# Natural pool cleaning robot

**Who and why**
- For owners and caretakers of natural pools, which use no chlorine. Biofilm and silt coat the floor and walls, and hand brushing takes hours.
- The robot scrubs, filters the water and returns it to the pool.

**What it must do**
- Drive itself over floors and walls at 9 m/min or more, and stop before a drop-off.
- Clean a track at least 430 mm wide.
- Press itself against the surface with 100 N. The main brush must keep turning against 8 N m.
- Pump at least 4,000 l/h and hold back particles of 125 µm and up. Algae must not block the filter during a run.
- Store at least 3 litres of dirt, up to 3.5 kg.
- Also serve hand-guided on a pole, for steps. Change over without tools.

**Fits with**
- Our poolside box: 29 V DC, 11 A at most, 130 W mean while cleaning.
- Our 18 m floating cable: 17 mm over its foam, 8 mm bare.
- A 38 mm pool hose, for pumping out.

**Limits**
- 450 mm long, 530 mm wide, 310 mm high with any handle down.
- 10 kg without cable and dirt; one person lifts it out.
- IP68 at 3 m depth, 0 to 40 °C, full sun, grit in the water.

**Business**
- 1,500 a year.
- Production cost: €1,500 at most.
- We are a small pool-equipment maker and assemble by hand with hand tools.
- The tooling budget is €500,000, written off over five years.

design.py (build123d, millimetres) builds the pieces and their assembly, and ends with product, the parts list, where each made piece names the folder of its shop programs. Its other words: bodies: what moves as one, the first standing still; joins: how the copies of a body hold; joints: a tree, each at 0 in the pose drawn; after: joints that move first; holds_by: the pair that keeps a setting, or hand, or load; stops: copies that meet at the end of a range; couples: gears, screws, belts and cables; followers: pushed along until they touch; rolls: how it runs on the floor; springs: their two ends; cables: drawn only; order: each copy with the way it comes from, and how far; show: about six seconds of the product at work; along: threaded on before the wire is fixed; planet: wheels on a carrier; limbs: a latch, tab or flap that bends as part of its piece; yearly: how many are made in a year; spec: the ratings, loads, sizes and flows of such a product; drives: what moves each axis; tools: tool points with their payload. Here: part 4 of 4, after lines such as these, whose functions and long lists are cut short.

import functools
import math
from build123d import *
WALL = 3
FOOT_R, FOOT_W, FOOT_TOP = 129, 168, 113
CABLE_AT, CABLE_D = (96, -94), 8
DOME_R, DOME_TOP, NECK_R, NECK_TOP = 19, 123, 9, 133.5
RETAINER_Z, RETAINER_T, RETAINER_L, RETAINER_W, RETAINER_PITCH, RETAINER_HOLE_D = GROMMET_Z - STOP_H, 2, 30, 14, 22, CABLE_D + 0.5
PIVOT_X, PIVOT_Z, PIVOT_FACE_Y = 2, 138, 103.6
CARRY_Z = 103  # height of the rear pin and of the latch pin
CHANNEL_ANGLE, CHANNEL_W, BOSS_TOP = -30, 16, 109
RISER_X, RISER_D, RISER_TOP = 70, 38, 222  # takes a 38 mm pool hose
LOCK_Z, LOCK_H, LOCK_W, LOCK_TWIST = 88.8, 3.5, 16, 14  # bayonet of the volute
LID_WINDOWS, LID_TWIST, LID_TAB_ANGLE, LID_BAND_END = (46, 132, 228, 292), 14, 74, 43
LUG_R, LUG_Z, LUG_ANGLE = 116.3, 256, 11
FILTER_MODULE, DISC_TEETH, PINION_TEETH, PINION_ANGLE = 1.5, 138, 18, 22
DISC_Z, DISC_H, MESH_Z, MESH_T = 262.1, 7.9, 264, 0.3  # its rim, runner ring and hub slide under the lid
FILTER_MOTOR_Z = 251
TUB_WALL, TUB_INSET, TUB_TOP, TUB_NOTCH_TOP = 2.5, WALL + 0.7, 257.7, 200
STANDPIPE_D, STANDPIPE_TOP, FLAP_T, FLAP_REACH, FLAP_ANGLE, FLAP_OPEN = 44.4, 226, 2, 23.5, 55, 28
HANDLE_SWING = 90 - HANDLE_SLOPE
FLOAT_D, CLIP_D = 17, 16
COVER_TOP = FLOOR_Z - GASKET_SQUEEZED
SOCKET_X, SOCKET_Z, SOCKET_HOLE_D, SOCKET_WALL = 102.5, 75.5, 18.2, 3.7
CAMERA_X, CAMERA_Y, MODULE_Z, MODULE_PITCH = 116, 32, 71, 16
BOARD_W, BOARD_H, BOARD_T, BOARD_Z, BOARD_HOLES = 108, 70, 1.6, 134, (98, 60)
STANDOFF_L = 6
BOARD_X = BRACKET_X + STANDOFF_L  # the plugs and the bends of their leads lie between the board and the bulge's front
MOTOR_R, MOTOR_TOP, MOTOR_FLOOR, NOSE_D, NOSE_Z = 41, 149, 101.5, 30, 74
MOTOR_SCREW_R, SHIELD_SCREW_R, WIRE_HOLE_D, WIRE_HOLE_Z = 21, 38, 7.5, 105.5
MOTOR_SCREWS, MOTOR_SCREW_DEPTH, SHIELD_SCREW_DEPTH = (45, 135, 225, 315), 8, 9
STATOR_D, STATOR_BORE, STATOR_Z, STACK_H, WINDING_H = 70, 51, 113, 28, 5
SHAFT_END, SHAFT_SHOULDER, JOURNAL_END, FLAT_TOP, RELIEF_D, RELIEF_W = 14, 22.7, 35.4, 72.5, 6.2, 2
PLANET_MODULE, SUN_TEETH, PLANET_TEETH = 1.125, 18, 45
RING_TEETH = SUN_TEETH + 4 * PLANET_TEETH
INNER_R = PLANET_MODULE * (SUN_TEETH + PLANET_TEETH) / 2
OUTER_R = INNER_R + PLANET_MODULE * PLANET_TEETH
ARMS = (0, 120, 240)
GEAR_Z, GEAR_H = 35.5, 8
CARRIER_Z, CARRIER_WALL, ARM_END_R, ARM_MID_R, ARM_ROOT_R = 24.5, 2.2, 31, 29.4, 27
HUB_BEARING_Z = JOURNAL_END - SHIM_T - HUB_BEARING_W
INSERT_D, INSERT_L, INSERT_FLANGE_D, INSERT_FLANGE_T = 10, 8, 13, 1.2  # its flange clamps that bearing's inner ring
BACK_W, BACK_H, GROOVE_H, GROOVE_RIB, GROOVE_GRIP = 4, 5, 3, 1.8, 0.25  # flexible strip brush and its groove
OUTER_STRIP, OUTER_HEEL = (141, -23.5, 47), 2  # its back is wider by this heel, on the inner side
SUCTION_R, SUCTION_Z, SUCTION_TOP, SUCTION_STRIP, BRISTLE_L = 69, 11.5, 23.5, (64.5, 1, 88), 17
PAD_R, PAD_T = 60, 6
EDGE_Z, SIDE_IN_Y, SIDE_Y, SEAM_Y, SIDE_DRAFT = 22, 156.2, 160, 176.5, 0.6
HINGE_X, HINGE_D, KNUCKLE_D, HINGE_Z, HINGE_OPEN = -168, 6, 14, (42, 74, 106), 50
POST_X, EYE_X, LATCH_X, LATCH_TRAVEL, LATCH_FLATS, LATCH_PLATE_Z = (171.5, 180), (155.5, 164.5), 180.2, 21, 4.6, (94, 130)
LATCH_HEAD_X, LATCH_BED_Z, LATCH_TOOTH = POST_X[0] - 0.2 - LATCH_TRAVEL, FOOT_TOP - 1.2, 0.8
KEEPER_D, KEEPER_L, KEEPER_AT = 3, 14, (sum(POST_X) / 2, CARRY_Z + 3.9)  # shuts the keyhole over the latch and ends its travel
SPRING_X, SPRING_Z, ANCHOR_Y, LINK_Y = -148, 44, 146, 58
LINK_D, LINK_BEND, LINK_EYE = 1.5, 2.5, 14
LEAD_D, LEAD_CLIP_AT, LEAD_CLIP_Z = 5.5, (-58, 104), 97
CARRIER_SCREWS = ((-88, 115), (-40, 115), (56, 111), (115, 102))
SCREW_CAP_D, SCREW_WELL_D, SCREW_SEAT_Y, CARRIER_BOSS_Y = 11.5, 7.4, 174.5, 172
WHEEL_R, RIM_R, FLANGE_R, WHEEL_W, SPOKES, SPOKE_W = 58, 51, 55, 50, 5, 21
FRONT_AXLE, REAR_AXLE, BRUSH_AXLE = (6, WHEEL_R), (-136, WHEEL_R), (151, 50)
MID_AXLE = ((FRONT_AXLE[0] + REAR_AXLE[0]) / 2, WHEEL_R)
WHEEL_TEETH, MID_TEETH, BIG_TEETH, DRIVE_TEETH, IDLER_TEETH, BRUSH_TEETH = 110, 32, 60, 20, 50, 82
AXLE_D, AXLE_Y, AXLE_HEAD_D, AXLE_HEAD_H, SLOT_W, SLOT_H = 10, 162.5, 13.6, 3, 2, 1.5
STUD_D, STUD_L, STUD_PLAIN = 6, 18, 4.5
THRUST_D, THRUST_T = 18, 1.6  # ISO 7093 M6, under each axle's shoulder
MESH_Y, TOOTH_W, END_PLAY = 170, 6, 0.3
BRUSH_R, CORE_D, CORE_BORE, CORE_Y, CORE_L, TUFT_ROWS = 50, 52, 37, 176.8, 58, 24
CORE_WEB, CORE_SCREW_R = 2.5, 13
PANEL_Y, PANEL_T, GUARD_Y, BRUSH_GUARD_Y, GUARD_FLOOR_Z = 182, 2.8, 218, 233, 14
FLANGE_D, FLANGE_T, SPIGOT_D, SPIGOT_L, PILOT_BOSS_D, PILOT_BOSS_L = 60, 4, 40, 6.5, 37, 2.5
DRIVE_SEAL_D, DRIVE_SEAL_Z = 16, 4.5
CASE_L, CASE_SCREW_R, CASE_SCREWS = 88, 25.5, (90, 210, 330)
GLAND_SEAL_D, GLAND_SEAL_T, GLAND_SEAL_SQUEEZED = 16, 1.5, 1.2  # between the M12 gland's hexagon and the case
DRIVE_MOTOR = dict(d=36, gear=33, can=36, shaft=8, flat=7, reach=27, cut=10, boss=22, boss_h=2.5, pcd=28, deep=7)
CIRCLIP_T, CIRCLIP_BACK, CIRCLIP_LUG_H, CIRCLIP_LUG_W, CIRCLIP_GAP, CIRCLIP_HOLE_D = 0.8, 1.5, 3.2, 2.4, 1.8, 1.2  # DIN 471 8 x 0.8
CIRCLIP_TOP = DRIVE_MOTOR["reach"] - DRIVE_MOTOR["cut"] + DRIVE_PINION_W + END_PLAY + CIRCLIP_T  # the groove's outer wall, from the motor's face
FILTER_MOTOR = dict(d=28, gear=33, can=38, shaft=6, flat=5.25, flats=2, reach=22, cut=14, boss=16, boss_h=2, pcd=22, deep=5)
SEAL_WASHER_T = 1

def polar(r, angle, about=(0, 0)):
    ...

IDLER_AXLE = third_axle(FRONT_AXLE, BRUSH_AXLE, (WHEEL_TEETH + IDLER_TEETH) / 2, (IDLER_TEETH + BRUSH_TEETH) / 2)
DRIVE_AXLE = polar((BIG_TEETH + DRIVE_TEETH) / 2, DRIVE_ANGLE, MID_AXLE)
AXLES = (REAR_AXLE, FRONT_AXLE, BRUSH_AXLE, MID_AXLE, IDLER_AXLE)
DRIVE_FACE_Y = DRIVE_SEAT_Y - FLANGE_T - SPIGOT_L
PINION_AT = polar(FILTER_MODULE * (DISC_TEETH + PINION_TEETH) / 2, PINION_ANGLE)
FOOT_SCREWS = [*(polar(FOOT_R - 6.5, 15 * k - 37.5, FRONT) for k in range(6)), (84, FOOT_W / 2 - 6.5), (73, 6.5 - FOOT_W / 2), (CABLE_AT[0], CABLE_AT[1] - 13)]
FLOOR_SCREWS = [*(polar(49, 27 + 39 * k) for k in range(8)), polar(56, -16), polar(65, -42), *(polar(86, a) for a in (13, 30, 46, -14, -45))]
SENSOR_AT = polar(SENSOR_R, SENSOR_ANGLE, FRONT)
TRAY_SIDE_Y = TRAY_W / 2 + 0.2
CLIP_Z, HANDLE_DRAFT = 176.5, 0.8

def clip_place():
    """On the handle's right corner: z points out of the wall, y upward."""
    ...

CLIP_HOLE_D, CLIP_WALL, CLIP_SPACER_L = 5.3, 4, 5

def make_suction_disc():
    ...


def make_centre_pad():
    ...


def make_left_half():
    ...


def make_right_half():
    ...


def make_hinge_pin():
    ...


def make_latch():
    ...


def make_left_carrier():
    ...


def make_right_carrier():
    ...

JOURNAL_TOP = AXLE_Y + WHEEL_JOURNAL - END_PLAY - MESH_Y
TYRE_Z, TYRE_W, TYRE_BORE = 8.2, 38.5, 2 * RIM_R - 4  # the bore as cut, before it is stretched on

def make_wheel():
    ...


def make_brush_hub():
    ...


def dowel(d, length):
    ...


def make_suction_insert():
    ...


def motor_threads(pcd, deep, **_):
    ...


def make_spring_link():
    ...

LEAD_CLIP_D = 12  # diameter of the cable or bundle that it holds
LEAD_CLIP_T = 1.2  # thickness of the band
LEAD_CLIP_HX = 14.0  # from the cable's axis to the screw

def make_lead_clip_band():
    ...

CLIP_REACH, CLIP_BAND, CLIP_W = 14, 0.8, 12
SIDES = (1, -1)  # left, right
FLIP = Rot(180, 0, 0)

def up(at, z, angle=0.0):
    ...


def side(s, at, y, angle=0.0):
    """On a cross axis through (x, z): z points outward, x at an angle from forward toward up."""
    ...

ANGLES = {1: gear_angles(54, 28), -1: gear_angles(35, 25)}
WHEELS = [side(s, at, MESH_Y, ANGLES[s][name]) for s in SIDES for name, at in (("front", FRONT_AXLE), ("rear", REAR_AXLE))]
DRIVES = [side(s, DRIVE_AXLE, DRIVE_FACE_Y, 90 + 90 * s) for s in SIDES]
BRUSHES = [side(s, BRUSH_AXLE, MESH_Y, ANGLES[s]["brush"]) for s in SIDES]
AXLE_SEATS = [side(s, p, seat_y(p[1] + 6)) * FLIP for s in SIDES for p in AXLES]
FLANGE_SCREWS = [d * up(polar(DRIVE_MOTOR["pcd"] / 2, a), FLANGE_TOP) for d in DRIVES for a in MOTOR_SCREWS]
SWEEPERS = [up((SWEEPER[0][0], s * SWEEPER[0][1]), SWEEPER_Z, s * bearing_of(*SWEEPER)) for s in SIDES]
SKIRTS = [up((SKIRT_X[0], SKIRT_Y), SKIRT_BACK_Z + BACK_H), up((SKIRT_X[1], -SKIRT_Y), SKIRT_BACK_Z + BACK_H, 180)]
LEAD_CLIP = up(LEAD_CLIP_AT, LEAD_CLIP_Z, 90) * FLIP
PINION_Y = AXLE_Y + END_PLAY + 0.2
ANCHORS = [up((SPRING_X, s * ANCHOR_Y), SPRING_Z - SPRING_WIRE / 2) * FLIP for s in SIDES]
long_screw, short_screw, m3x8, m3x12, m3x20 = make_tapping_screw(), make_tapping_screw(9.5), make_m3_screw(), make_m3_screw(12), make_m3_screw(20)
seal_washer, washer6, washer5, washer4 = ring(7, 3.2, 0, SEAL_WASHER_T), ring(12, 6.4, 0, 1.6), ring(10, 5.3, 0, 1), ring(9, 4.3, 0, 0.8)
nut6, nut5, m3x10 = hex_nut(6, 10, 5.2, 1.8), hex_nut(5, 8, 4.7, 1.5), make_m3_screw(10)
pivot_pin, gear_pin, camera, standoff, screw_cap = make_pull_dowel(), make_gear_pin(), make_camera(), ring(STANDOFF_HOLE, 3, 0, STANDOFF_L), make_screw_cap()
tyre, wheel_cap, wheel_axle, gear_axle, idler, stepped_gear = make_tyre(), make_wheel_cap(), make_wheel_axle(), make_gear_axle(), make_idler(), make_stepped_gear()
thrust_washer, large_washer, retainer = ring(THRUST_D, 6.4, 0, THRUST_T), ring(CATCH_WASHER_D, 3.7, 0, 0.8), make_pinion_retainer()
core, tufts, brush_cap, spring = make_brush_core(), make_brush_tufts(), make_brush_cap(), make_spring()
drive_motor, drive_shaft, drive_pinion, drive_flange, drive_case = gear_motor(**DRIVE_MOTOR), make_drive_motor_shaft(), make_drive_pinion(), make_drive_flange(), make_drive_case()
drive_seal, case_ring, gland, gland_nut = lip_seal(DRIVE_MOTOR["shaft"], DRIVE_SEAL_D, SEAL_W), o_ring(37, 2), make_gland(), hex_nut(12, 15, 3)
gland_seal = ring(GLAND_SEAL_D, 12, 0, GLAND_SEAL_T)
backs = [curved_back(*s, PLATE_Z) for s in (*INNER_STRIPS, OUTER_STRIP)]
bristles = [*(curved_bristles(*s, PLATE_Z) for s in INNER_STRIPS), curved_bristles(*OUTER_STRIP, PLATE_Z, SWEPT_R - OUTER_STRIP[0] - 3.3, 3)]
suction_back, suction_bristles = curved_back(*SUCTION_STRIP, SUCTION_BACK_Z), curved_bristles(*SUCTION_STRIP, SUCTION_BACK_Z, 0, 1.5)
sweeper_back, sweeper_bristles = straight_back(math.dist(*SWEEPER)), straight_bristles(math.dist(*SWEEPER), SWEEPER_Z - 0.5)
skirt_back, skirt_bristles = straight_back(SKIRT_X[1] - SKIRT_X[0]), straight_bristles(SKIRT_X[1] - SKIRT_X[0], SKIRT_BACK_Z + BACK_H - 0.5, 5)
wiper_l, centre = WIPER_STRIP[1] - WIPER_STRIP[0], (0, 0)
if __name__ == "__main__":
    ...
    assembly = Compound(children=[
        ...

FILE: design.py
        *[up(centre, 0, a) * bristles[0] for a in ARMS],  # Inner bristles
        *[up(centre, 0, a) * backs[1] for a in ARMS],  # Second strip
        *[up(centre, 0, a) * bristles[1] for a in ARMS],  # Second bristles
        *[up(centre, 0, a) * backs[2] for a in ARMS],  # Third strip
        *[up(centre, 0, a) * bristles[2] for a in ARMS],  # Third bristles
        *[up(centre, 0, a) * backs[3] for a in range(0, 360, 60)],  # Outer strip
        *[up(centre, 0, a) * bristles[3] for a in range(0, 360, 60)],  # Outer bristles
        Location() * make_suction_disc(),  # Suction disc-1
        up(centre, HUB_BEARING_Z) * make_suction_insert(),  # Suction insert-1
        up(centre, SUCTION_Z - PAD_T) * make_centre_pad(),  # Centre pad-1
        *[up(centre, 0, a) * suction_back for a in range(0, 360, 90)],  # Suction strip
        *[up(centre, 0, a) * suction_bristles for a in range(0, 360, 90)],  # Suction bristles
        Location() * make_left_half(),  # Left half-1
        Location() * make_right_half(),  # Right half-1
        up((HINGE_X, 0), HINGE_Z[2] + 0.2) * make_hinge_pin(),  # Hinge pin-1
        Location() * make_latch(),  # Latch-1
        side(1, KEEPER_AT, -KEEPER_L / 2) * dowel(KEEPER_D, KEEPER_L),  # Latch keeper-1
        *[side(s, (SPRING_X, SPRING_Z), LINK_Y - LINK_D / 2, 90 + 90 * s) * spring for s in SIDES],  # Spring
        up((SPRING_X, 0), SPRING_Z - LINK_BEND) * make_spring_link(),  # Spring link-1
        *[p * washer4 for p in ANCHORS],  # Anchor washer
        *[p * Pos(0, 0, 0.8) * long_screw for p in ANCHORS],  # Anchor screw
        LEAD_CLIP * up((LEAD_CLIP_HX, 0), 0, 180) * make_lead_clip_band(),  # Lead clip-1
        LEAD_CLIP * Pos(0, 0, 2 * LEAD_CLIP_T + 0.2) * short_screw,  # Lead clip screw-1
        Location() * make_left_carrier(),  # Left carrier-1
        Location() * make_right_carrier(),  # Right carrier-1
        *[side(s, p, SCREW_SEAT_Y) * long_screw for s in SIDES for p in CARRIER_SCREWS],  # Carrier screw
        *[side(s, p, PANEL_Y) * screw_cap for s in SIDES for p in CARRIER_SCREWS],  # Screw cap
        *[side(s, p, AXLE_Y - THRUST_T) * thrust_washer for s in SIDES for p in AXLES],  # Thrust washer
        *[side(s, p, AXLE_Y) * wheel_axle for s in SIDES for p in AXLES[:3]],  # Wheel axle
        *[side(s, p, AXLE_Y) * gear_axle for s in SIDES for p in AXLES[3:]],  # Gear axle
        *[p * washer6 for p in AXLE_SEATS],  # Axle washer
        *[p * Pos(0, 0, 1.6) * nut6 for p in AXLE_SEATS],  # Axle nut
        *[p * make_wheel() for p in WHEELS],  # Wheel
        *[p * Pos(0, 0, TYRE_Z) * tyre for p in WHEELS],  # Tyre
        *[p * Pos(0, 0, WHEEL_W) * wheel_cap for p in WHEELS],  # Wheel cap
        *[side(s, MID_AXLE, MESH_Y, ANGLES[s]["mid"]) * stepped_gear for s in SIDES],  # Stepped gear
        *[side(s, IDLER_AXLE, MESH_Y, ANGLES[s]["idler"]) * idler for s in SIDES],  # Idler
        *[p * make_brush_hub() for p in BRUSHES],  # Brush hub
        *[p * Pos(0, 0, CORE_Y - MESH_Y) * core for p in BRUSHES],  # Corner brush core
        *[p * Pos(0, 0, CORE_Y - MESH_Y) * tufts for p in BRUSHES],  # Corner brush tufts
        *[p * up(polar(CORE_SCREW_R, a), JOURNAL_TOP + CORE_WEB) * short_screw for p in BRUSHES for a in ARMS],  # Brush screw
        *[p * Pos(0, 0, CORE_Y + CORE_L - MESH_Y) * brush_cap for p in BRUSHES],  # Brush cap
        *[p * drive_motor for p in DRIVES],  # Drive motor
        *[side(s, DRIVE_AXLE, DRIVE_FACE_Y, ANGLES[s]["drive"]) * drive_shaft for s in SIDES],  # Drive motor shaft
        *[side(s, DRIVE_AXLE, PINION_Y, ANGLES[s]["drive"]) * drive_pinion for s in SIDES],  # Drive pinion
        *[side(s, DRIVE_AXLE, DRIVE_FACE_Y + CIRCLIP_TOP - CIRCLIP_T, ANGLES[s]["drive"]) * retainer for s in SIDES],  # Pinion retainer
        *[p * drive_flange for p in DRIVES],  # Drive flange
        *[p * Pos(0, 0, DRIVE_SEAL_Z) * drive_seal for p in DRIVES],  # Drive shaft seal
        *[p * seal_washer for p in FLANGE_SCREWS],  # Drive motor washer
        *[p * Pos(0, 0, SEAL_WASHER_T) * m3x20 for p in FLANGE_SCREWS],  # Drive motor screw
        *[p * Pos(0, 0, 3.15) * case_ring for p in DRIVES],  # Case O-ring
        *[p * drive_case for p in DRIVES],  # Drive case
        *[p * Pos(0, 0, SPIGOT_L - CASE_L - (GLAND_SEAL_T + GLAND_SEAL_SQUEEZED) / 2) * gland_seal for p in DRIVES],  # Gland seal
        *[p * Pos(0, 0, SPIGOT_L - CASE_L - GLAND_SEAL_SQUEEZED) * FLIP * gland for p in DRIVES],  # Cable gland
        *[p * Pos(0, 0, SPIGOT_L - CASE_L + WALL) * gland_nut for p in DRIVES],  # Gland nut
        *[side(s, polar(CASE_SCREW_R, a, DRIVE_AXLE), SIDE_Y) * long_screw for s in SIDES for a in CASE_SCREWS],  # Case screw
        *[p * sweeper_back for p in SWEEPERS],  # Sweeper strip
        *[p * sweeper_bristles for p in SWEEPERS],  # Sweeper bristles
        *[p * skirt_back for p in SKIRTS],  # Skirt strip
        *[p * skirt_bristles for p in SKIRTS],  # Skirt bristles
    ])


BLACK, ORANGE, WHITE = "#2b2b2d plastic", "#f4701c plastic", "white plastic"
POM, STAINLESS, ALUMINIUM = "acetal (POM)", "stainless steel 316", "aluminium 6061-T6"
UP, DOWN, AHEAD, BEHIND = [0, 0, 1], [0, 0, -1], [1, 0, 0], [-1, 0, 0]
HANDS = ((1, "left"), (-1, "right"))
MAIN_MOTOR = "frameless brushless motor 70 x 28, bore 40, 29 V, 1000 rpm, 1.8 N m, with Hall sensors"
DRIVE_UNIT = "brushless planetary gear motor 36 mm, 19:1, 24 V, 300 rpm, 0.4 N m, with driver for 12 to 36 V and Hall encoder, long shaft with a flat and a groove 7.6 x 0.9"
FILTER_UNIT = "planetary gear motor 28 mm, 139:1, 24 V, 40 rpm, 1.2 N m, long shaft with two flats, with suppression capacitors"
PLATE_BEARING = "double-row angular contact ball bearing 3000-2RS, 10 x 26 x 12, stainless, sealed"
SEAL_WASHER = "bonded seal M3, 3.2 x 7 x 1, stainless with nitrile lip"
LARGE_WASHER = "large washer ISO7093 M3.5, 11 x 0.8"
ROLLER = "roller brush 100 x 58, PA6 tufts in a PP core with a web and six screw holes"
STRIPS = {"Inner": (121, 3), "Second": (116, 3), "Third": (117, 3), "Outer": (116, 6), "Suction": (99, 4), "Sweeper": (69, 2), "Skirt": (196, 2), "Wiper": (76, 1)}  # length, count
TRAVEL_RATIO = BIG_TEETH / DRIVE_TEETH * WHEEL_TEETH / MID_TEETH


def made(name, material, finish, **more):
    return {name: {"folder": name.lower().replace(" ", "_"), "material": material, "finish": finish, **more}}


def bought(name, what, material=None, finish=None, grams=None, **more):
    return {name: {"bought": what, **{k: v for k, v in dict(material=material, finish=finish, grams=grams).items() if v}, **more}}


def stainless(what, *names):
    return {name: {"bought": what, "material": STAINLESS, "finish": "stainless steel"} for name in names}


def thread(male, d, pitch, z0, z1, at=(0, 0)):
    return {"male": male, "d": d, "pitch": pitch, "from": [*at, z0], "to": [*at, z1]}


def copies(name, count, first=1):
    return [f"{name}-{k}" for k in range(first, first + count)]


def of_side(s, name, count=1):
    return copies(name, count, 1 if s > 0 else count + 1)


def put(names, way=None, travel=30, **more):
    names = [names] if isinstance(names, str) else names
    return {"put": names, **({"from": way, "travel": travel} if way else {}), **more}


def strips(kind, way, only=None):
    return [put([f"{kind} strip-{k}", f"{kind} bristles-{k}"], way, 10) for k in ([only] if only else range(1, STRIPS[kind][1] + 1))]


def strip_copies(*kinds):
    return [c for kind in kinds for part in ("strip", "bristles") for c in copies(f"{kind} {part}", STRIPS[kind][1])]


def side_bodies(s, hand):
    wheel = lambda k: [of_side(s, name, 2)[k] for name in ("Wheel", "Tyre", "Wheel cap")]
    group = lambda *names: [of_side(s, name)[0] for name in names]
    return {f"{hand} front wheel": wheel(0), f"{hand} rear wheel": wheel(1), f"{hand} stepped gear": group("Stepped gear"), f"{hand} idler": group("Idler"),
            f"{hand} corner brush": [*group("Brush hub", "Corner brush core", "Corner brush tufts", "Brush cap"), *of_side(s, "Brush screw", 3)],
            f"{hand} drive motor": group("Drive motor shaft", "Drive pinion", "Pinion retainer")}


def side_joints(s, hand):
    places = {"front wheel": FRONT_AXLE, "rear wheel": REAR_AXLE, "stepped gear": MID_AXLE, "idler": IDLER_AXLE, "corner brush": BRUSH_AXLE, "drive motor": DRIVE_AXLE}
    return [{"name": f"{hand} {name}", "type": "hinge", "on": "left half" if s > 0 else "frame", "moves": f"{hand} {name}", "at": [x, s * MESH_Y, z], "axis": [0, 1, 0]} for name, (x, z) in places.items()]


def side_couples(s, hand):
    (front, rear), (mid,), (idler,), (hub,), (pinion,) = of_side(s, "Wheel", 2), *(of_side(s, n) for n in ("Stepped gear", "Idler", "Brush hub", "Drive pinion"))
    pairs = (("stepped gear", "front wheel", WHEEL_TEETH / MID_TEETH, mid, front), ("rear wheel", "stepped gear", MID_TEETH / WHEEL_TEETH, rear, mid),
             ("drive motor", "stepped gear", BIG_TEETH / DRIVE_TEETH, pinion, mid), ("idler", "front wheel", WHEEL_TEETH / IDLER_TEETH, idler, front),
             ("corner brush", "idler", IDLER_TEETH / BRUSH_TEETH, hub, idler))
    return [{"follows": f"{hand} {a}", "drive": f"{hand} {b}", "ratio": -ratio, "between": [ca, cb]} for a, b, ratio, ca, cb in pairs]


def side_joins(s, hand):
    one, name = lambda n: of_side(s, n)[0], hand.title()
    wheels = zip(of_side(s, "Wheel", 2), of_side(s, "Tyre", 2), of_side(s, "Wheel cap", 2))
    return [*([a, w, "press"] for w, *rest in wheels for a in rest), [one("Brush cap"), one("Corner brush core"), "press"],
            [one("Pinion retainer"), one("Drive motor shaft"), "snap"], [one("Drive shaft seal"), one("Drive flange"), "press"],
            *([c, f"{name} carrier-1", "press"] for c in (one("Sweeper strip"), *of_side(s, "Screw cap", 4))), [one("Skirt strip"), f"{name} half-1", "press"]]


def side_steps(s, hand):
    one, name, out, inward, n = lambda c: of_side(s, c)[0], hand.title(), [0, s, 0], [0, -s, 0], 1 if s > 0 else 2
    # each wheel and gear is put on its axle first, and goes in with it
    wheels = [{"group": f"{hand} wheel {k + 1}", "steps": [put(of_side(s, "Wheel", 2)[k]), put(of_side(s, "Tyre", 2)[k], out, 50), put(of_side(s, "Wheel axle", 3)[1 - k], out, 90)]} for k in range(2)]
    gears = [{"group": f"{hand} {kind.lower()} and axle", "steps": [put(one(kind)), put(axle_copy, out, travel)]}
             for kind, axle_copy, travel in zip(("Stepped gear", "Idler", "Brush hub"), (*of_side(s, "Gear axle", 2), of_side(s, "Wheel axle", 3)[2]), (40, 40, 90))]
    drive = [put(one("Drive flange")), put([one("Drive motor"), one("Drive motor shaft")], inward, 35), put(one("Drive shaft seal"), out), put(of_side(s, "Drive motor washer", 4), out, 10),
             put(of_side(s, "Drive motor screw", 4), out, 25), put(one("Case O-ring"), inward, 85), put(one("Drive pinion"), out, 15), put(one("Pinion retainer"), out, 10),
             put(f"@{hand} case", inward, 90)]
    steps = [put(f"{name} half-1"), put(f"@{hand} drive", path=[[0, -20 * s, 0], [0, 0, -110]]), put(of_side(s, "Case screw", 3), out), put(of_side(s, "Thrust washer", 5), out, 20),
             *(put(f"@{group['group']}", out, 40) for group in (*gears, *wheels)), put(of_side(s, "Axle washer", 5), inward, 20), put(of_side(s, "Axle nut", 5), inward, 20),
             put(f"{name} carrier-1", out, 70), put(of_side(s, "Carrier screw", 4), out, 70), put(of_side(s, "Screw cap", 4), out, 10),
             put([one("Corner brush core"), one("Corner brush tufts")], out, 65), put(of_side(s, "Brush screw", 3), out, 35), put([*of_side(s, "Wheel cap", 2), one("Brush cap")], out, 10),
             *strips("Sweeper", DOWN, n), *strips("Skirt", DOWN, n), put(one("Spring"), DOWN, 55), put(one("Anchor washer"), DOWN), put(one("Anchor screw"), DOWN)]
    steps += [put("Lead clip-1", DOWN, 80), put("Lead clip screw-1", DOWN, 85)] if s > 0 else []
    return [*gears, *wheels, {"group": f"{hand} case", "steps": [put(one("Drive case")), put(one("Gland seal"), inward, 12), put(one("Cable gland"), inward, 12), put(one("Gland nut"), out, 95)]},
            {"group": f"{hand} drive", "steps": drive}, {"group": f"{hand} side", "steps": steps}]


def cable(d, finish, *places):
    """Through (body, x, y, z), each time heading from the place before to the place after, or (body, x, y, z, heading)."""
    through = []
    for k, (body, x, y, z, *heading) in enumerate(places):
        a, b = Vector(places[max(k - 1, 0)][1:4]), Vector(places[min(k + 1, len(places) - 1)][1:4])
        through.append([body, [round(v, 1) for v in (x, y, z)], heading[0] if heading else [round(v, 2) for v in (b - a).normalized()]])
    return {"d": d, "finish": finish, "through": through}


def inside(d, finish, *places):
    return cable(d, finish, *(("frame", *p) for p in places))


CLIP_AT = tuple((clip_place() * Pos(CLIP_REACH, 0, CLIP_SPACER_L + CLIP_D / 2 + CLIP_BAND)).position)[:2]
GLAND_Y = DRIVE_FACE_Y + SPIGOT_L - CASE_L - GLAND_SEAL_SQUEEZED
MOTOR_END_Y = DRIVE_FACE_Y - DRIVE_MOTOR["gear"] - DRIVE_MOTOR["can"]
PLUG_END_Y = TRAY_SIDE_Y + 48.5
BOARD_FACE = BOARD_X + BOARD_T
SOCKETS = dict(supply=(-37, -28), data=(-25.5, -28), phases=(-11, -27), hall=(7, -28), chassis=(30, -28), filter=(36, 28), cameras=((17, 28), (-17, 28)), drop=(-35, 28))  # on the board


def chassis_lead(k):
    """One of the twin leads, from the plug to the top of the left drive's case."""
    off = k * LEAD_D / 2
    x, y, z = (LEAD_CLIP * Pos(LEAD_CLIP_HX + off, 0, LEAD_CLIP_D / 2 + LEAD_CLIP_T)).position
    return [("left half", *p) for p in ((SOCKET_X + off, PLUG_END_Y, SOCKET_Z, [0, 1, 0]), (78, 137 + off, 78), (10, 128 + off, 82), (x, y, z, BEHIND), (DRIVE_AXLE[0], 112 + off, 103.5))]


def at_board(u, v):
    return BOARD_FACE + 2, u, BOARD_Z + v, BEHIND


LEFT_HALF = ["Left half-1", "Left carrier-1", "Hinge pin-1", "Lead clip-1", "Lead clip screw-1", *(c for name, count in (
    ("Carrier screw", 4), ("Screw cap", 4), ("Wheel axle", 3), ("Gear axle", 2), ("Thrust washer", 5), ("Axle washer", 5), ("Axle nut", 5), ("Drive motor", 1), ("Drive flange", 1),
    ("Drive shaft seal", 1), ("Drive motor washer", 4), ("Drive motor screw", 4), ("Case O-ring", 1), ("Drive case", 1), ("Gland seal", 1), ("Cable gland", 1), ("Gland nut", 1), ("Case screw", 3),
    ("Sweeper strip", 1), ("Sweeper bristles", 1), ("Skirt strip", 1), ("Skirt bristles", 1), ("Anchor washer", 1), ("Anchor screw", 1)) for c in copies(name, count))]
PLANETS = [(f"{kind} planet {k + 1}", f"Planet gear-{first + k}", polar(r, a)) for kind, first, r in (("inner", 1, INNER_R), ("outer", 4, OUTER_R)) for k, a in enumerate(ARMS)]
PLATE_KINDS = ("Inner", "Second", "Third", "Outer")

SUN_RATIO = 1 - RING_TEETH / SUN_TEETH
FLAP_HINGE = FLAP_REACH - 7

product = {
    "name": "Natural pool cleaning robot, underwater",
    "yearly": 1500,
    "pieces": {
        **made("Canister", "ASA", BLACK), **made("Lid", "ASA", ORANGE), **made("Handle", "PP-GF30", ORANGE), **made("Cover", "PC", "clear"),
        **made("Filter disc", POM, "light grey plastic"), **made("Filter pinion", POM, WHITE), **made("Dirt container", "PP", "grey plastic"), **made("Wiper", "PP", BLACK),
        **made("Cover gasket", "rubber EPDM", "black rubber"), **made("Riser flap", "rubber EPDM", "black rubber"), **made("Cable retainer", "aluminium 5052-H32", "aluminium"),
        **made("Board bracket", "aluminium 5052-H32", "aluminium"), **made("Control board", "FR4", "green"),
        **made("Motor housing", ALUMINIUM, "anodised aluminium", threads=[*(thread(False, 3, 0.5, COVER_TOP, COVER_TOP + 7, polar(MOTOR_SCREW_R, a)) for a in MOTOR_SCREWS),
                                                                          *(thread(False, 3, 0.5, MOTOR_TOP, MOTOR_TOP - 7, polar(SHIELD_SCREW_R, a)) for a in ARMS)]),
        **made("End shield", ALUMINIUM, "aluminium"), **made("Rotor hub", "free-cutting steel 11SMnPb30", "blackened steel"),
        **made("Main shaft", STAINLESS, "stainless steel", threads=[thread(True, 8, 1.25, SHAFT_END, SHAFT_SHOULDER - RELIEF_W)]),
        **made("Impeller", "PP-GF30", BLACK), **made("Volute", POM, ORANGE), **made("Sun pinion", POM, WHITE), **made("Planet gear", POM, WHITE),
        **made("Gear pin", STAINLESS, "stainless steel"), **made("Gear carrier", POM, BLACK), **made("Gear cover", "PP", BLACK), **made("Brush plate", POM, BLACK),
        **made("Suction disc", "ASA", ORANGE), **made("Centre pad", "foam", "#343b44 foam"),
        **made("Left half", "ASA", BLACK), **made("Right half", "ASA", BLACK), **made("Left carrier", "ASA", BLACK), **made("Right carrier", "ASA", BLACK),
        **made("Hinge pin", STAINLESS, "stainless steel"), **made("Latch", POM, ORANGE),
        **made("Wheel", POM, ORANGE), **made("Tyre", "foam", "#48484a foam"), **made("Wheel cap", "TPE", "#3a3a3c plastic"), **made("Brush cap", "TPE", "#3a3a3c plastic"), **made("Screw cap", "TPE", BLACK),
        **{k: v for name in ("Wheel axle", "Gear axle") for k, v in made(name, STAINLESS, "stainless steel", threads=[thread(True, 6, 1, -STUD_L, -STUD_PLAIN)]).items()},
        **made("Stepped gear", POM, WHITE), **made("Idler", POM, WHITE), **made("Drive pinion", POM, WHITE), **made("Brush hub", POM, "#6f8591 plastic"),
        **made("Drive flange", STAINLESS, "stainless steel"), **made("Drive case", "ASA", BLACK),
        **bought("Main stator", MAIN_MOTOR, "laminated silicon steel", "steel", 250), **bought("Main windings", MAIN_MOTOR, "copper, potted", "copper", 110),
        **bought("Hall sensors", MAIN_MOTOR, "glass-epoxy board", "green", 3), **bought("Main rotor", MAIN_MOTOR, "steel ring with neodymium magnets", "nickel", 165),
        **bought("Bearing inner ring", "BEARING 6001"), **bought("Bearing outer ring", "BEARING 6001"),
        **bought("Wave washer", "wave spring washer for bearing 6001, 27.6 x 23 x 0.3, 40 N", "spring steel", "bright steel", 0.43, flexible=True),
        **bought("Plate bearing inner ring", PLATE_BEARING, "stainless steel 420", "stainless steel", 11), **bought("Plate bearing outer ring", PLATE_BEARING, "stainless steel 420", "stainless steel", 18),
        # The shaft seals are packed with grease, as is the room between the main shaft's two
        **bought("Main shaft seal", "rotary shaft seal 12 x 22 x 7, type AS, nbr, stainless spring", "rubber", "black rubber", 4),
        **bought("Drive shaft seal", "rotary shaft seal 8 x 16 x 7, type AS, nbr, stainless spring", "rubber", "black rubber", 3),
        **bought("Filter shaft seal", "rotary shaft seal 6 x 12 x 4.5, type AS, nbr, stainless spring", "rubber", "black rubber", 1),
        **bought("Rim seal", "self-adhesive pile seal strip 3 x 5, 610 long", "felt (polypropylene pile)", "grey felt", 2),
        **bought("Motor O-ring", "ORING 56x2.5"), **bought("Case O-ring", "ORING 37x2"),
        **bought("Cable grommet", "cable sealing grommet 8 x 13 x 10", "rubber EPDM", "black rubber", 1),
        **bought("Drive motor", DRIVE_UNIT, "steel and zinc", "steel", 300, threads=motor_threads(**DRIVE_MOTOR)), **bought("Drive motor shaft", DRIVE_UNIT, STAINLESS, "stainless steel", 13),
        **bought("Filter motor", FILTER_UNIT, "steel and zinc", "steel", 171, threads=motor_threads(**FILTER_MOTOR)), **bought("Filter motor shaft", FILTER_UNIT, STAINLESS, "stainless steel", 5),
        **bought("Filter mesh", "woven filter mesh, 110 micron, disc of 200 mm", STAINLESS, "stainless steel", 14),
        **bought("Camera", "serial camera module 3.3 V with angled lens and image processor", "plastic and glass", "black plastic", 6),
        **bought("Drop-off sensor", "infrared distance sensor module 3.3 V", "plastic", "black plastic", 3),
        **bought("Chassis socket", "circular connector M16, 12 pins, panel socket, IP68, 60 V, 3 A", "PA6-GF30", "black plastic", 16, threads=[thread(True, 18, 0.75, 0, -10), thread(True, 16, 0.75, 10, 2.5)]),
        **bought("Chassis plug", "circular cable plug M16, 12 pins, twin lead, IP68, 60 V, 3 A", "PA6-GF30", "black plastic", 24, threads=[thread(False, 16, 0.75, 0.5, 7.5)]),
        **bought("Socket nut", "slotted ring nut M18 x 0.75", "brass", "nickel", 3, threads=[thread(False, 18, 0.75, 0, 3)]),
        **bought("Container grip", "T-handle 63 mm, M5 threaded bush", "PA6-GF30", ORANGE, 14, threads=[thread(False, 5, 0.8, 0, 12)]),
        **bought("Cable gland", "GLAND M12", finish="black plastic"), **bought("Gland nut", "lock nut M12 x 1.5", "PA6-GF30", "black plastic", 1, threads=[thread(False, 12, 1.5, 0, 3)]),
        **bought("Gland seal", "flat sealing washer for cable gland M12, 12 x 16 x 1.5", "rubber EPDM", "black rubber", 0.15),
        **bought("Spring", "extension spring DIN 2097, 1.8 x 14, 28 coils, free length 85, 1.8 N/mm, pulled to 90", "stainless steel 304", "stainless steel", 23),
        **bought("Spring link", "wire rope 1.5 mm, 7 x 7, 116 long, with two crimped eyes", STAINLESS, "stainless steel", 3),
        **bought("Cable clip", "P-clip 16 mm, plain band 12 wide, M5", STAINLESS, "stainless steel", 6), **bought("Lead clip", "nylon P-clip 12 mm, 10 wide, M4, black", "PA6", "black plastic", 1),
        **bought("Cable stop", "crimp ring for cable of 8 mm, 6 wide, crimped to a hexagon of 13", "copper, tinned", "tin", 5), **bought("Pinion retainer", "shaft circlip DIN 471 8 x 0.8, groove 7.6 x 0.9", STAINLESS, "stainless steel", 0.235, flexible=True),
        **bought("Shaft shim", "shim ring 10 x 16 x 1, stainless, DIN 988", STAINLESS, "stainless steel", 1), **bought("Clip spacer", "spacer sleeve 5.3 x 10 x 5", STAINLESS, "stainless steel", 2),
        **bought("Thrust washer", "large washer ISO7093 M6, 18 x 1.6", STAINLESS, "stainless steel", 2.8),
        **bought("Wiper washer", LARGE_WASHER, STAINLESS, "stainless steel", 0.5), **bought("Catch washer", LARGE_WASHER, STAINLESS, "stainless steel", 0.5),
        # The handle's blind bores and the dirt container keep the pivot pins in
        **bought("Pivot pin", "dowel pin with internal thread ISO 8733 8 x 32, M5", STAINLESS, "stainless steel", 11.4),
        **bought("Rear pin", "grooved pin ISO 8741 8 x 32, grooves at one end", STAINLESS, "stainless steel", 12.6), **bought("Latch keeper", "grooved pin ISO 8740 3 x 14", STAINLESS, "stainless steel", 0.8),
        **bought("Corner brush core", ROLLER, "PP", "#6f8591 plastic", 40), **bought("Corner brush tufts", ROLLER, "PA6 bristles", "black plastic", 45),
        **{k: v for kind, (length, _) in STRIPS.items() for what in [f"flexible strip brush, {kind.lower()} trim, {length} long, {BACK_W + OUTER_HEEL * (kind == 'Outer')} x {BACK_H} back"]
           for k, v in {**bought(f"{kind} strip", what, "TPE", WHITE, length / 50), **bought(f"{kind} bristles", what, "PA6 bristles", "black plastic", length / 30)}.items()},
        **stainless("TAPPING 3.5x16", "Cover screw", "Case screw", "Anchor screw", "Carrier screw"),
        **stainless("TAPPING 3.5x9.5", "Module screw", "Bracket screw", "Wiper screw", "Brush screw", "Lead clip screw", "Gear cover screw", "Retainer screw", "Flap screw", "Catch screw"),
        **stainless("ISO7045 M3x8", "Board screw", "Shield screw"), **stainless("ISO7045 M3x10", "Housing screw"), **stainless("ISO7045 M3x12", "Filter motor screw"), **stainless("ISO7045 M3x20", "Drive motor screw"),
        **stainless("ISO7045 M5x20", "Clip screw"), **stainless("ISO7045 M5x12", "Grip screw"), **stainless("ISO7040 M5", "Clip nut"), **stainless("ISO7089 M5", "Clip washer", "Grip washer"),
        **stainless("ISO7040 M6", "Axle nut"), **stainless("ISO7089 M6", "Axle washer"), **stainless("ISO7089 M4", "Anchor washer", "Flap washer"),
        **bought("Filter motor washer", SEAL_WASHER, STAINLESS, "stainless steel", 0.2), **bought("Drive motor washer", SEAL_WASHER, STAINLESS, "stainless steel", 0.2), **bought("Standoff", f"STANDOFF M3x{STANDOFF_L}"),
        **bought("Suction insert", "flanged heat-set insert M8 x 8, flange 13 x 1.2", STAINLESS, "stainless steel", 2.6, threads=[thread(False, 8, 1.25, 0, -INSERT_FLANGE_T - INSERT_L)]),
    },
    "bodies": {
        "frame": ["Canister-1"], "left half": LEFT_HALF, "latch": ["Latch-1"], "handle": ["Handle-1", "Clip spacer-1", "Cable clip-1", "Clip screw-1", "Clip washer-1", "Clip nut-1"],
        "main shaft": ["Main shaft-1", "Rotor hub-1", "Main rotor-1", *copies("Bearing inner ring", 2), "Impeller-1", "Sun pinion-1", "Shaft shim-1", "Plate bearing inner ring-1",
                       "Suction disc-1", "Suction insert-1", "Centre pad-1", *strip_copies("Suction")],
        "brush plate": ["Brush plate-1", "Gear carrier-1", "Plate bearing outer ring-1", "Gear cover-1", *copies("Gear cover screw", 3), *copies("Gear pin", 6), *strip_copies(*PLATE_KINDS)],
        **{name: [copy] for name, copy, _ in PLANETS},
        "filter disc": ["Filter disc-1", "Filter mesh-1"], "filter motor": ["Filter motor shaft-1", "Filter pinion-1"],
        **side_bodies(*HANDS[0]), **side_bodies(*HANDS[1]),
    },
    # The motor bearings' inner rings sit on k5 journals, and the brush plate's slides onto a g6 one; they are drawn at their nominal size
    "joins": [
        *([pin, "Canister-1", "press"] for pin in (*copies("Pivot pin", 2), "Rear pin-1")), ["Rim seal-1", "Canister-1", "glue"], ["Filter shaft seal-1", "Canister-1", "press"], ["Cable grommet-1", "Canister-1", "press"],
        ["Lid-1", "Canister-1", "snap"], ["Volute-1", "Canister-1", "snap"], ["Filter disc-1", "Filter mesh-1", "stake"], ["Filter pinion-1", "Filter motor shaft-1", "press"],
        *([c, "Board bracket-1", "press"] for c in copies("Standoff", 4)), *([c, "Motor housing-1", "press"] for c in copies("Main shaft seal", 2)),
        ["Bearing outer ring-1", "Motor housing-1", "glue"], ["Main stator-1", "Motor housing-1", "glue"], ["Main rotor-1", "Rotor hub-1", "glue"],
        *([c, "Main shaft-1", "press"] for c in ("Rotor hub-1", *copies("Bearing inner ring", 2), "Impeller-1", "Sun pinion-1")),
        *([c, "Gear carrier-1", "press"] for c in (*copies("Gear pin", 6), "Plate bearing outer ring-1")), *([c, "Brush plate-1", "press"] for c in copies("Gear pin", 3, 4)),
        *([c, "Brush plate-1", "snap" if kind == "Outer" else "press"] for kind in PLATE_KINDS for c in copies(f"{kind} strip", STRIPS[kind][1])),
        *([c, "Suction disc-1", "press"] for c in (*copies("Suction strip", 4), "Suction insert-1")), ["Centre pad-1", "Suction disc-1", "glue"],
        ["Wiper strip-1", "Wiper-1", "press"], ["Wiper-1", "Canister-1", "snap"], ["Hinge pin-1", "Left half-1", "press"], ["Latch keeper-1", "Right half-1", "press"], ["Spring link-1", "Spring-2", "linked"],
        *side_joins(*HANDS[0]), *side_joins(*HANDS[1]),
    ],
    "joints": [
        {"name": "latch", "type": "slide", "on": "frame", "moves": "latch", "at": [POST_X[0], 0, CARRY_Z], "axis": AHEAD, "range": [0, LATCH_TRAVEL], "holds_by": ["Latch-1", "Canister-1"]},
        {"name": "chassis hinge", "type": "hinge", "on": "frame", "moves": "left half", "at": [HINGE_X, 0, HINGE_Z[1]], "axis": UP, "range": [0, HINGE_OPEN],
         "after": {"latch": LATCH_TRAVEL}, "holds_by": ["Latch-1", "Left half-1"]},
        {"name": "handle", "type": "hinge", "on": "frame", "moves": "handle", "at": [PIVOT_X, 0, PIVOT_Z], "axis": [0, 1, 0], "range": [0, HANDLE_SWING], "holds_by": "hand"},
        *({"name": name, "type": "hinge", "on": "frame", "moves": name, "at": [*at, z], "axis": UP} for name, at, z in (
            ("main shaft", (0, 0), STATOR_Z), ("brush plate", (0, 0), CARRIER_Z + 5), ("filter disc", (0, 0), DISC_Z + 4), ("filter motor", PINION_AT, FILTER_MOTOR_Z))),
        *({"name": name, "type": "hinge", "on": "brush plate", "moves": name, "at": [*at, GEAR_Z + 3], "axis": UP} for name, _, at in PLANETS),
        *side_joints(*HANDS[0]), *side_joints(*HANDS[1]),
    ],
    "stops": [{"joint": "handle", "at": at, "between": ["Handle-1", "Canister-1"]} for at in (0, HANDLE_SWING)]
    + [{"joint": "latch", "at": at, "between": ["Latch-1", other]} for at, other in ((0, "Right half-1"), (LATCH_TRAVEL, "Latch keeper-1"))]
    + [{"joint": "chassis hinge", "at": at, "between": ["Left half-1", "Right half-1"]} for at in (0, HINGE_OPEN)],
    "limbs": [{"name": "latch arm", "of": "Latch-1", "box": [[LATCH_HEAD_X - 4, -9, LATCH_BED_Z - 1], [LATCH_X - 4, 9, FOOT_TOP + 6]], "at": [LATCH_X - 4, 0, FOOT_TOP + 1.7], "axis": [0, 1, 0], "range": [0, 1.8]},
              {"name": "flap", "of": "Riser flap-1", "box": [[-STANDPIPE_D, -STANDPIPE_D, -1], [FLAP_HINGE, STANDPIPE_D, FLAP_T + 1]], "at": [*polar(FLAP_HINGE, FLAP_ANGLE, (RISER_X, 0)), STANDPIPE_TOP + FLAP_T],
               "axis": [*polar(1, FLAP_ANGLE + 90), 0], "range": [0, FLAP_OPEN]}],
    "followers": [{"joint": "latch arm", "between": ["Latch-1", "Canister-1"], "toward": -1}],
    "couples": [
        *({"follows": name, "drive": "main shaft", "ratio": -(1 - 1 / SUN_RATIO) * SUN_TEETH / PLANET_TEETH, "between": [copy, "Sun pinion-1"], "planet": True} for name, copy, _ in PLANETS[:3]),
        *({"follows": name, "drive": inner, "ratio": -1, "between": [copy, inner_copy], "planet": True} for (inner, inner_copy, _), (name, copy, _) in zip(PLANETS[:3], PLANETS[3:])),
        {"follows": "brush plate", "drive": "main shaft", "ratio": 1 / SUN_RATIO, "between": ["Planet gear-1", "Sun pinion-1"], "planet": True},
        {"follows": "filter motor", "drive": "filter disc", "ratio": -DISC_TEETH / PINION_TEETH, "between": ["Filter pinion-1", "Filter disc-1"]},
        *side_couples(*HANDS[0]), *side_couples(*HANDS[1]),
    ],
    "drives": [
        {"joint": "main shaft", "by": ["Main stator-1", "Main rotor-1"], "rated": 1.8, "peak": 3, "speed": 4800},
        {"joint": "filter disc", "by": ["Filter motor-1", "Filter motor shaft-1"], "rated": 8, "peak": 11, "speed": round(40 * 6 * PINION_TEETH / DISC_TEETH)},
        *({"joint": f"{hand} front wheel", "by": [*of_side(s, "Drive motor"), *of_side(s, "Drive motor shaft")], "rated": 3.2, "peak": 5, "speed": round(300 * 6 / TRAVEL_RATIO)} for s, hand in HANDS),
    ],
    "tools": [{"on": "Dirt container-1", "at": [-60, 0, BOSS_TOP + TUB_WALL], "payload_kg": 3.5}],
    "rolls": {"along": AHEAD, "wheels": [[f"{hand} {end} wheel", tyre_copy] for s, hand in HANDS for end, tyre_copy in zip(("front", "rear"), of_side(s, "Tyre", 2))]},
    "springs": [{"copy": "Spring-1", "from": ["frame", [SPRING_X, LINK_Y, SPRING_Z]], "to": ["left half", [SPRING_X, ANCHOR_Y, SPRING_Z]]}],
    # Rails: 29 V, 11 A from the poolside box (320 W at most) through the floating cable's two cores of 2.5 mm2, a 15 A plug and a 12 A fuse; 12 V, 0.1 A for the gate drivers
    # and 3.3 V, 0.4 A are made on the board. All drives at their rating take 9.2 A; the controller holds the sum to 11 A, so the main motor gives its peak only below 500 rpm.
    # Main motor: three half bridges with a shunt, 6.5 A rated and 12 A peak, by the phase cable on two 9 A contacts a phase; its Hall sensors by the thin cable beside it.
    # Filter motor: one bridge, held to 24 V by its duty, 0.5 A rated, limited to 0.7 A and stopped at a stall, by its pair.
    # Drive motors: 29 V, 1 A rated and 1.6 A peak each, held to 24 V by their own drivers' duty; each has a resettable fuse and its own two 3 A contacts.
    # Speed, direction and Hall pulses run through the same socket and the twin chassis lead. Cameras and drop-off sensor: 3.3 V and a serial line each.
    # The stop key is on the radio remote: the poolside box sends it over the cable's data pair, and cuts the supply at the second press.
    "cables": [
        cable(FLOAT_D, "#8a8684 foam", ("handle", *CLIP_AT, CLIP_Z - 6, UP), ("handle", *CLIP_AT, CLIP_Z + 10, UP), ("handle", -197, -147, 253), ("handle", -240, -147, 273), ("handle", -290, -147, 282)),
        cable(15, "black rubber", ("handle", *CLIP_AT, CLIP_Z - 6, DOWN), ("handle", *CLIP_AT, CLIP_Z - 24, DOWN)),
        cable(CABLE_D, "black rubber", ("handle", *CLIP_AT, CLIP_Z - 6, DOWN), ("handle", *CLIP_AT, CLIP_Z - 20, DOWN), ("handle", -130, -160, 146), ("frame", -13, -157, 166), ("frame", 57, -132, 171),
              ("frame", *CABLE_AT, NECK_TOP + 4, DOWN), ("frame", *CABLE_AT, FOOT_TOP, DOWN)),
        *(inside(3.2, colour, (CABLE_AT[0] + 1.7 * k, CABLE_AT[1], RETAINER_Z - 4, DOWN), (101 + 1.7 * k, -80, 98), (116 + 1.7 * k, -60 - k, 100), (127 + 1.7 * k, -44, 124), (129 + 1.7 * k, -24, 146),
                 (131 + 1.7 * k, -10, 130), (131, -26 + 2 * k, 112), at_board(SOCKETS["supply"][0] + 2.5 * k, SOCKETS["supply"][1])) for colour, k in (("red rubber", 1), ("black rubber", -1))),
        inside(2, "green rubber", (CABLE_AT[0], CABLE_AT[1] + 2.5, RETAINER_Z - 4, DOWN), (98, -80, 102), (116, -56, 105), (125, -36, 128), (126, -16, 132), (127, -16, 112), at_board(*SOCKETS["data"])),
        inside(4.5, "blue rubber", (*polar(30, CHANNEL_ANGLE + 2), WIRE_HOLE_Z), (*polar(44, CHANNEL_ANGLE + 1.5), WIRE_HOLE_Z - 1.6), (*polar(92, CHANNEL_ANGLE + 2), 99), (108, -42, 94), (128, -22, 98), at_board(*SOCKETS["phases"])),
        inside(2, "grey rubber", (*polar(30, CHANNEL_ANGLE - 4), WIRE_HOLE_Z), (*polar(44, CHANNEL_ANGLE - 3), WIRE_HOLE_Z - 1), (*polar(92, CHANNEL_ANGLE - 2), 99), (108, -48, 92), (132, -16, 100), at_board(*SOCKETS["hall"])),
        *(inside(1.4, colour, (*polar(FILTER_MOTOR["d"] / 3, PINION_ANGLE + a, PINION_AT), FILTER_MOTOR_Z - 73, DOWN), (122 + k, 28, 173), (122 + k, 12, 192), (122 + k, -2, 216), (122 + k, -14, 198), (126 + k, 6, 176),
                 at_board(SOCKETS["filter"][0] + k, SOCKETS["filter"][1]))
          for colour, a, k in (("red rubber", 45, 1), ("black rubber", 225, -1))),
        *(inside(2, "grey rubber", (CAMERA_X, s * CAMERA_Y, MODULE_Z + 11, UP), (131, s * 26, 100), (131, s * 20, 150), at_board(*p)) for s, p in zip(SIDES, SOCKETS["cameras"])),
        inside(2, "grey rubber", (*SENSOR_AT, MODULE_Z + 12, UP), (119, -52, 98), (127, -42, 145), at_board(*SOCKETS["drop"])),
        inside(4.5, "grey rubber", (SOCKET_X, TRAY_SIDE_Y - 10, SOCKET_Z, [0, -1, 0]), (112, 45, 86), (127, 38, 98), at_board(*SOCKETS["chassis"])),
        cable(LEAD_D, "black rubber", *chassis_lead(-1), ("left half", -129, 84, 96), ("left half", -138, 44, 80), ("left half", -122, 20, 77),
              ("left half", DRIVE_AXLE[0], GLAND_Y - 22, DRIVE_AXLE[1], [0, 1, 0]), ("left half", DRIVE_AXLE[0], MOTOR_END_Y, DRIVE_AXLE[1], [0, 1, 0])),
        cable(LEAD_D, "black rubber", *chassis_lead(1), ("left half", -137, 90, 98), ("left half", -146, 44, 92), ("frame", -142, -2, 68), ("frame", -118, -20, 72),
              ("frame", DRIVE_AXLE[0], 22 - GLAND_Y, DRIVE_AXLE[1], [0, -1, 0]), ("frame", DRIVE_AXLE[0], -MOTOR_END_Y, DRIVE_AXLE[1], [0, -1, 0])),
    ],
    "order": [
        {"group": "rotor", "steps": [put("Main shaft-1"), put("Rotor hub-1", UP, 45), put("Main rotor-1", UP, 40),
                                     put(["Bearing inner ring-1", "Bearing outer ring-1"], DOWN, 90), put(["Bearing inner ring-2", "Bearing outer ring-2"], UP, 15)]},
        {"group": "motor", "steps": [put("Motor housing-1"), put(["Main stator-1", "Main windings-1", "Hall sensors-1"], UP, 40),
                                     put("@rotor", UP, 140), put("Wave washer-1", UP, 10), put("End shield-1", UP, 15), put(copies("Shield screw", 3), UP, 12),
                                     put("Main shaft seal-1", DOWN, 80), put("Main shaft seal-2", DOWN, 75), put("Motor O-ring-1", DOWN, 85)]},
        {"group": "bracket", "steps": [put("Board bracket-1"), put(copies("Standoff", 4), BEHIND, 12)]},
        {"group": "cover", "steps": [put("Cover-1"), put("Socket nut-1", UP, 35), put("Chassis socket-1", [0, 1, 0], 20), put([*copies("Camera", 2), "Drop-off sensor-1"], UP, 35),
                                     put(copies("Module screw", 6), UP, 35), put("Cover gasket-1", UP, 10), put("@bracket", UP, 10), put(copies("Bracket screw", 2), UP, 15), put("Control board-1", AHEAD, 50),
                                     put(copies("Board screw", 4), AHEAD, 15), put("@motor", UP, 90), put(copies("Housing screw", 4), DOWN, 15)]},
        {"group": "brush unit", "steps": [put("Gear carrier-1"), put(["Plate bearing inner ring-1", "Plate bearing outer ring-1"], UP, 25), put("Brush plate-1", UP, 20),
                                          *(put(copy, UP, 12) for _, copy, _ in PLANETS), put(copies("Gear pin", 6), UP, 22), put("Gear cover-1", UP, 10), put(copies("Gear cover screw", 3), UP, 15),
                                          *(step for kind in PLATE_KINDS for step in strips(kind, DOWN))]},
        {"group": "suction disc", "steps": [put("Suction disc-1"), put("Suction insert-1", UP, 15), put("Centre pad-1", DOWN, 10), *strips("Suction", DOWN)]},
        {"group": "wiper", "steps": [put("Wiper-1"), *strips("Wiper", UP)]},
        {"group": "lid", "steps": [put("Lid-1"), put("Catch washer-1", DOWN, 20), put("Catch screw-1", DOWN, 25)]},
        {"group": "filter", "steps": [put("Filter disc-1"), put("Filter mesh-1", DOWN, 10)]},
        {"group": "container", "steps": [put("Dirt container-1"), put("Container grip-1", UP, 35), put("Grip washer-1", DOWN, 120), put("Grip screw-1", DOWN, 130),
                                         *(put(f"{name}-1", UP, 45) for name in ("Riser flap", "Flap washer", "Flap screw"))]},
        *side_steps(*HANDS[0]), *side_steps(*HANDS[1]),
        put("Canister-1"), put("Rear pin-1", BEHIND, 20), put("Cable grommet-1", DOWN, 45), put("Cable stop-1", DOWN, 40), put("Cable retainer-1", DOWN, 35), put(copies("Retainer screw", 2), DOWN, 35),
        put(["Filter motor-1", "Filter motor shaft-1"], DOWN, 195), put("Filter shaft seal-1", UP, 25),
        put(copies("Filter motor washer", 2), UP, 15), put(copies("Filter motor screw", 2), UP, 20), put("@cover", DOWN, 95), put(copies("Cover screw", len(FOOT_SCREWS + FLOOR_SCREWS)), DOWN, 45),
        put("Handle-1", BEHIND, 130), *(put(of_side(s, "Pivot pin")[0], path=[[0, -s * 40, 0], [0, 0, 135]]) for s in SIDES),
        put("Clip washer-1", DOWN, 25), put("Clip nut-1", DOWN, 25), *(put(f"{name}-1", list(Plane(clip_place()).z_dir), 25) for name in ("Clip spacer", "Cable clip", "Clip screw")),
        put("Impeller-1", DOWN, 60), put("Volute-1", DOWN, 85, turn={"at": [0, 0, LOCK_Z], "axis": UP, "angle": LOCK_TWIST}), put("Sun pinion-1", DOWN, 35), put("Shaft shim-1", DOWN, 25),
        put("@brush unit", DOWN, 35), put("@suction disc", DOWN, 15), put("Rim seal-1", UP, 15), put("@container", UP, 165), put("Wiper washer-1", UP, 10), put("Wiper screw-1", UP, 15),
        put("@wiper", path=[[-13, 0, 0], [0, 0, 30]]),
        put("Filter pinion-1", UP, 15), put("@filter", UP, 15), put("@lid", UP, 30, turn={"at": [0, 0, LUG_Z], "axis": UP, "angle": LID_TWIST}),
        put("Chassis plug-1", [0, 1, 0], 15), put("@right side", [0, -1, 0], 180), put("@left side", [0, 1, 0], 180), put("Hinge pin-1", UP, 70), put("Latch-1", path=[[LATCH_TRAVEL, 0, 0], [0, 0, 40]]),
        put("Latch keeper-1", [0, 1, 0], 20), put("Spring link-1", in_place="tied"),  # its eyes are slipped over the springs' hooks
    ],
    "show": [{"move": {"main shaft": -1800, "filter disc": -45}, "seconds": 1, "steady": True},
             {"move": {"roll": 300, "main shaft": -5400, "filter disc": -135}, "seconds": 2, "steady": True},
             {"move": {"roll": 0, "main shaft": -9000, "filter disc": -225}, "seconds": 2, "steady": True},
             {"move": {"handle": HANDLE_SWING}, "seconds": 1}, {"move": {"handle": 0}, "seconds": 1}],
    # The watts are the mean draw while it cleans
    "spec": {"size": [400, 480, 280], "grams": 9000, "volts": 29, "watts": 130, "ip": 68, "depth_m": 3, "use": "outdoor, wet", "celsius": [0, 40],
             "loads": [{"on": "Suction disc-1", "newtons": 100, "way": DOWN, "at": [0, 0, SUCTION_Z]}, {"joint": "brush plate", "newton_metres": 8}],
             "flows": [{"of": "water", "bar": 0.1, "in": [*polar(58, 60), GEAR_Z + 2], "out": [*polar(30, FLAP_ANGLE + 180, (RISER_X, 0)), STANDPIPE_TOP + 8], "open": {"flap": FLAP_OPEN}, "bore": 10}]},
}
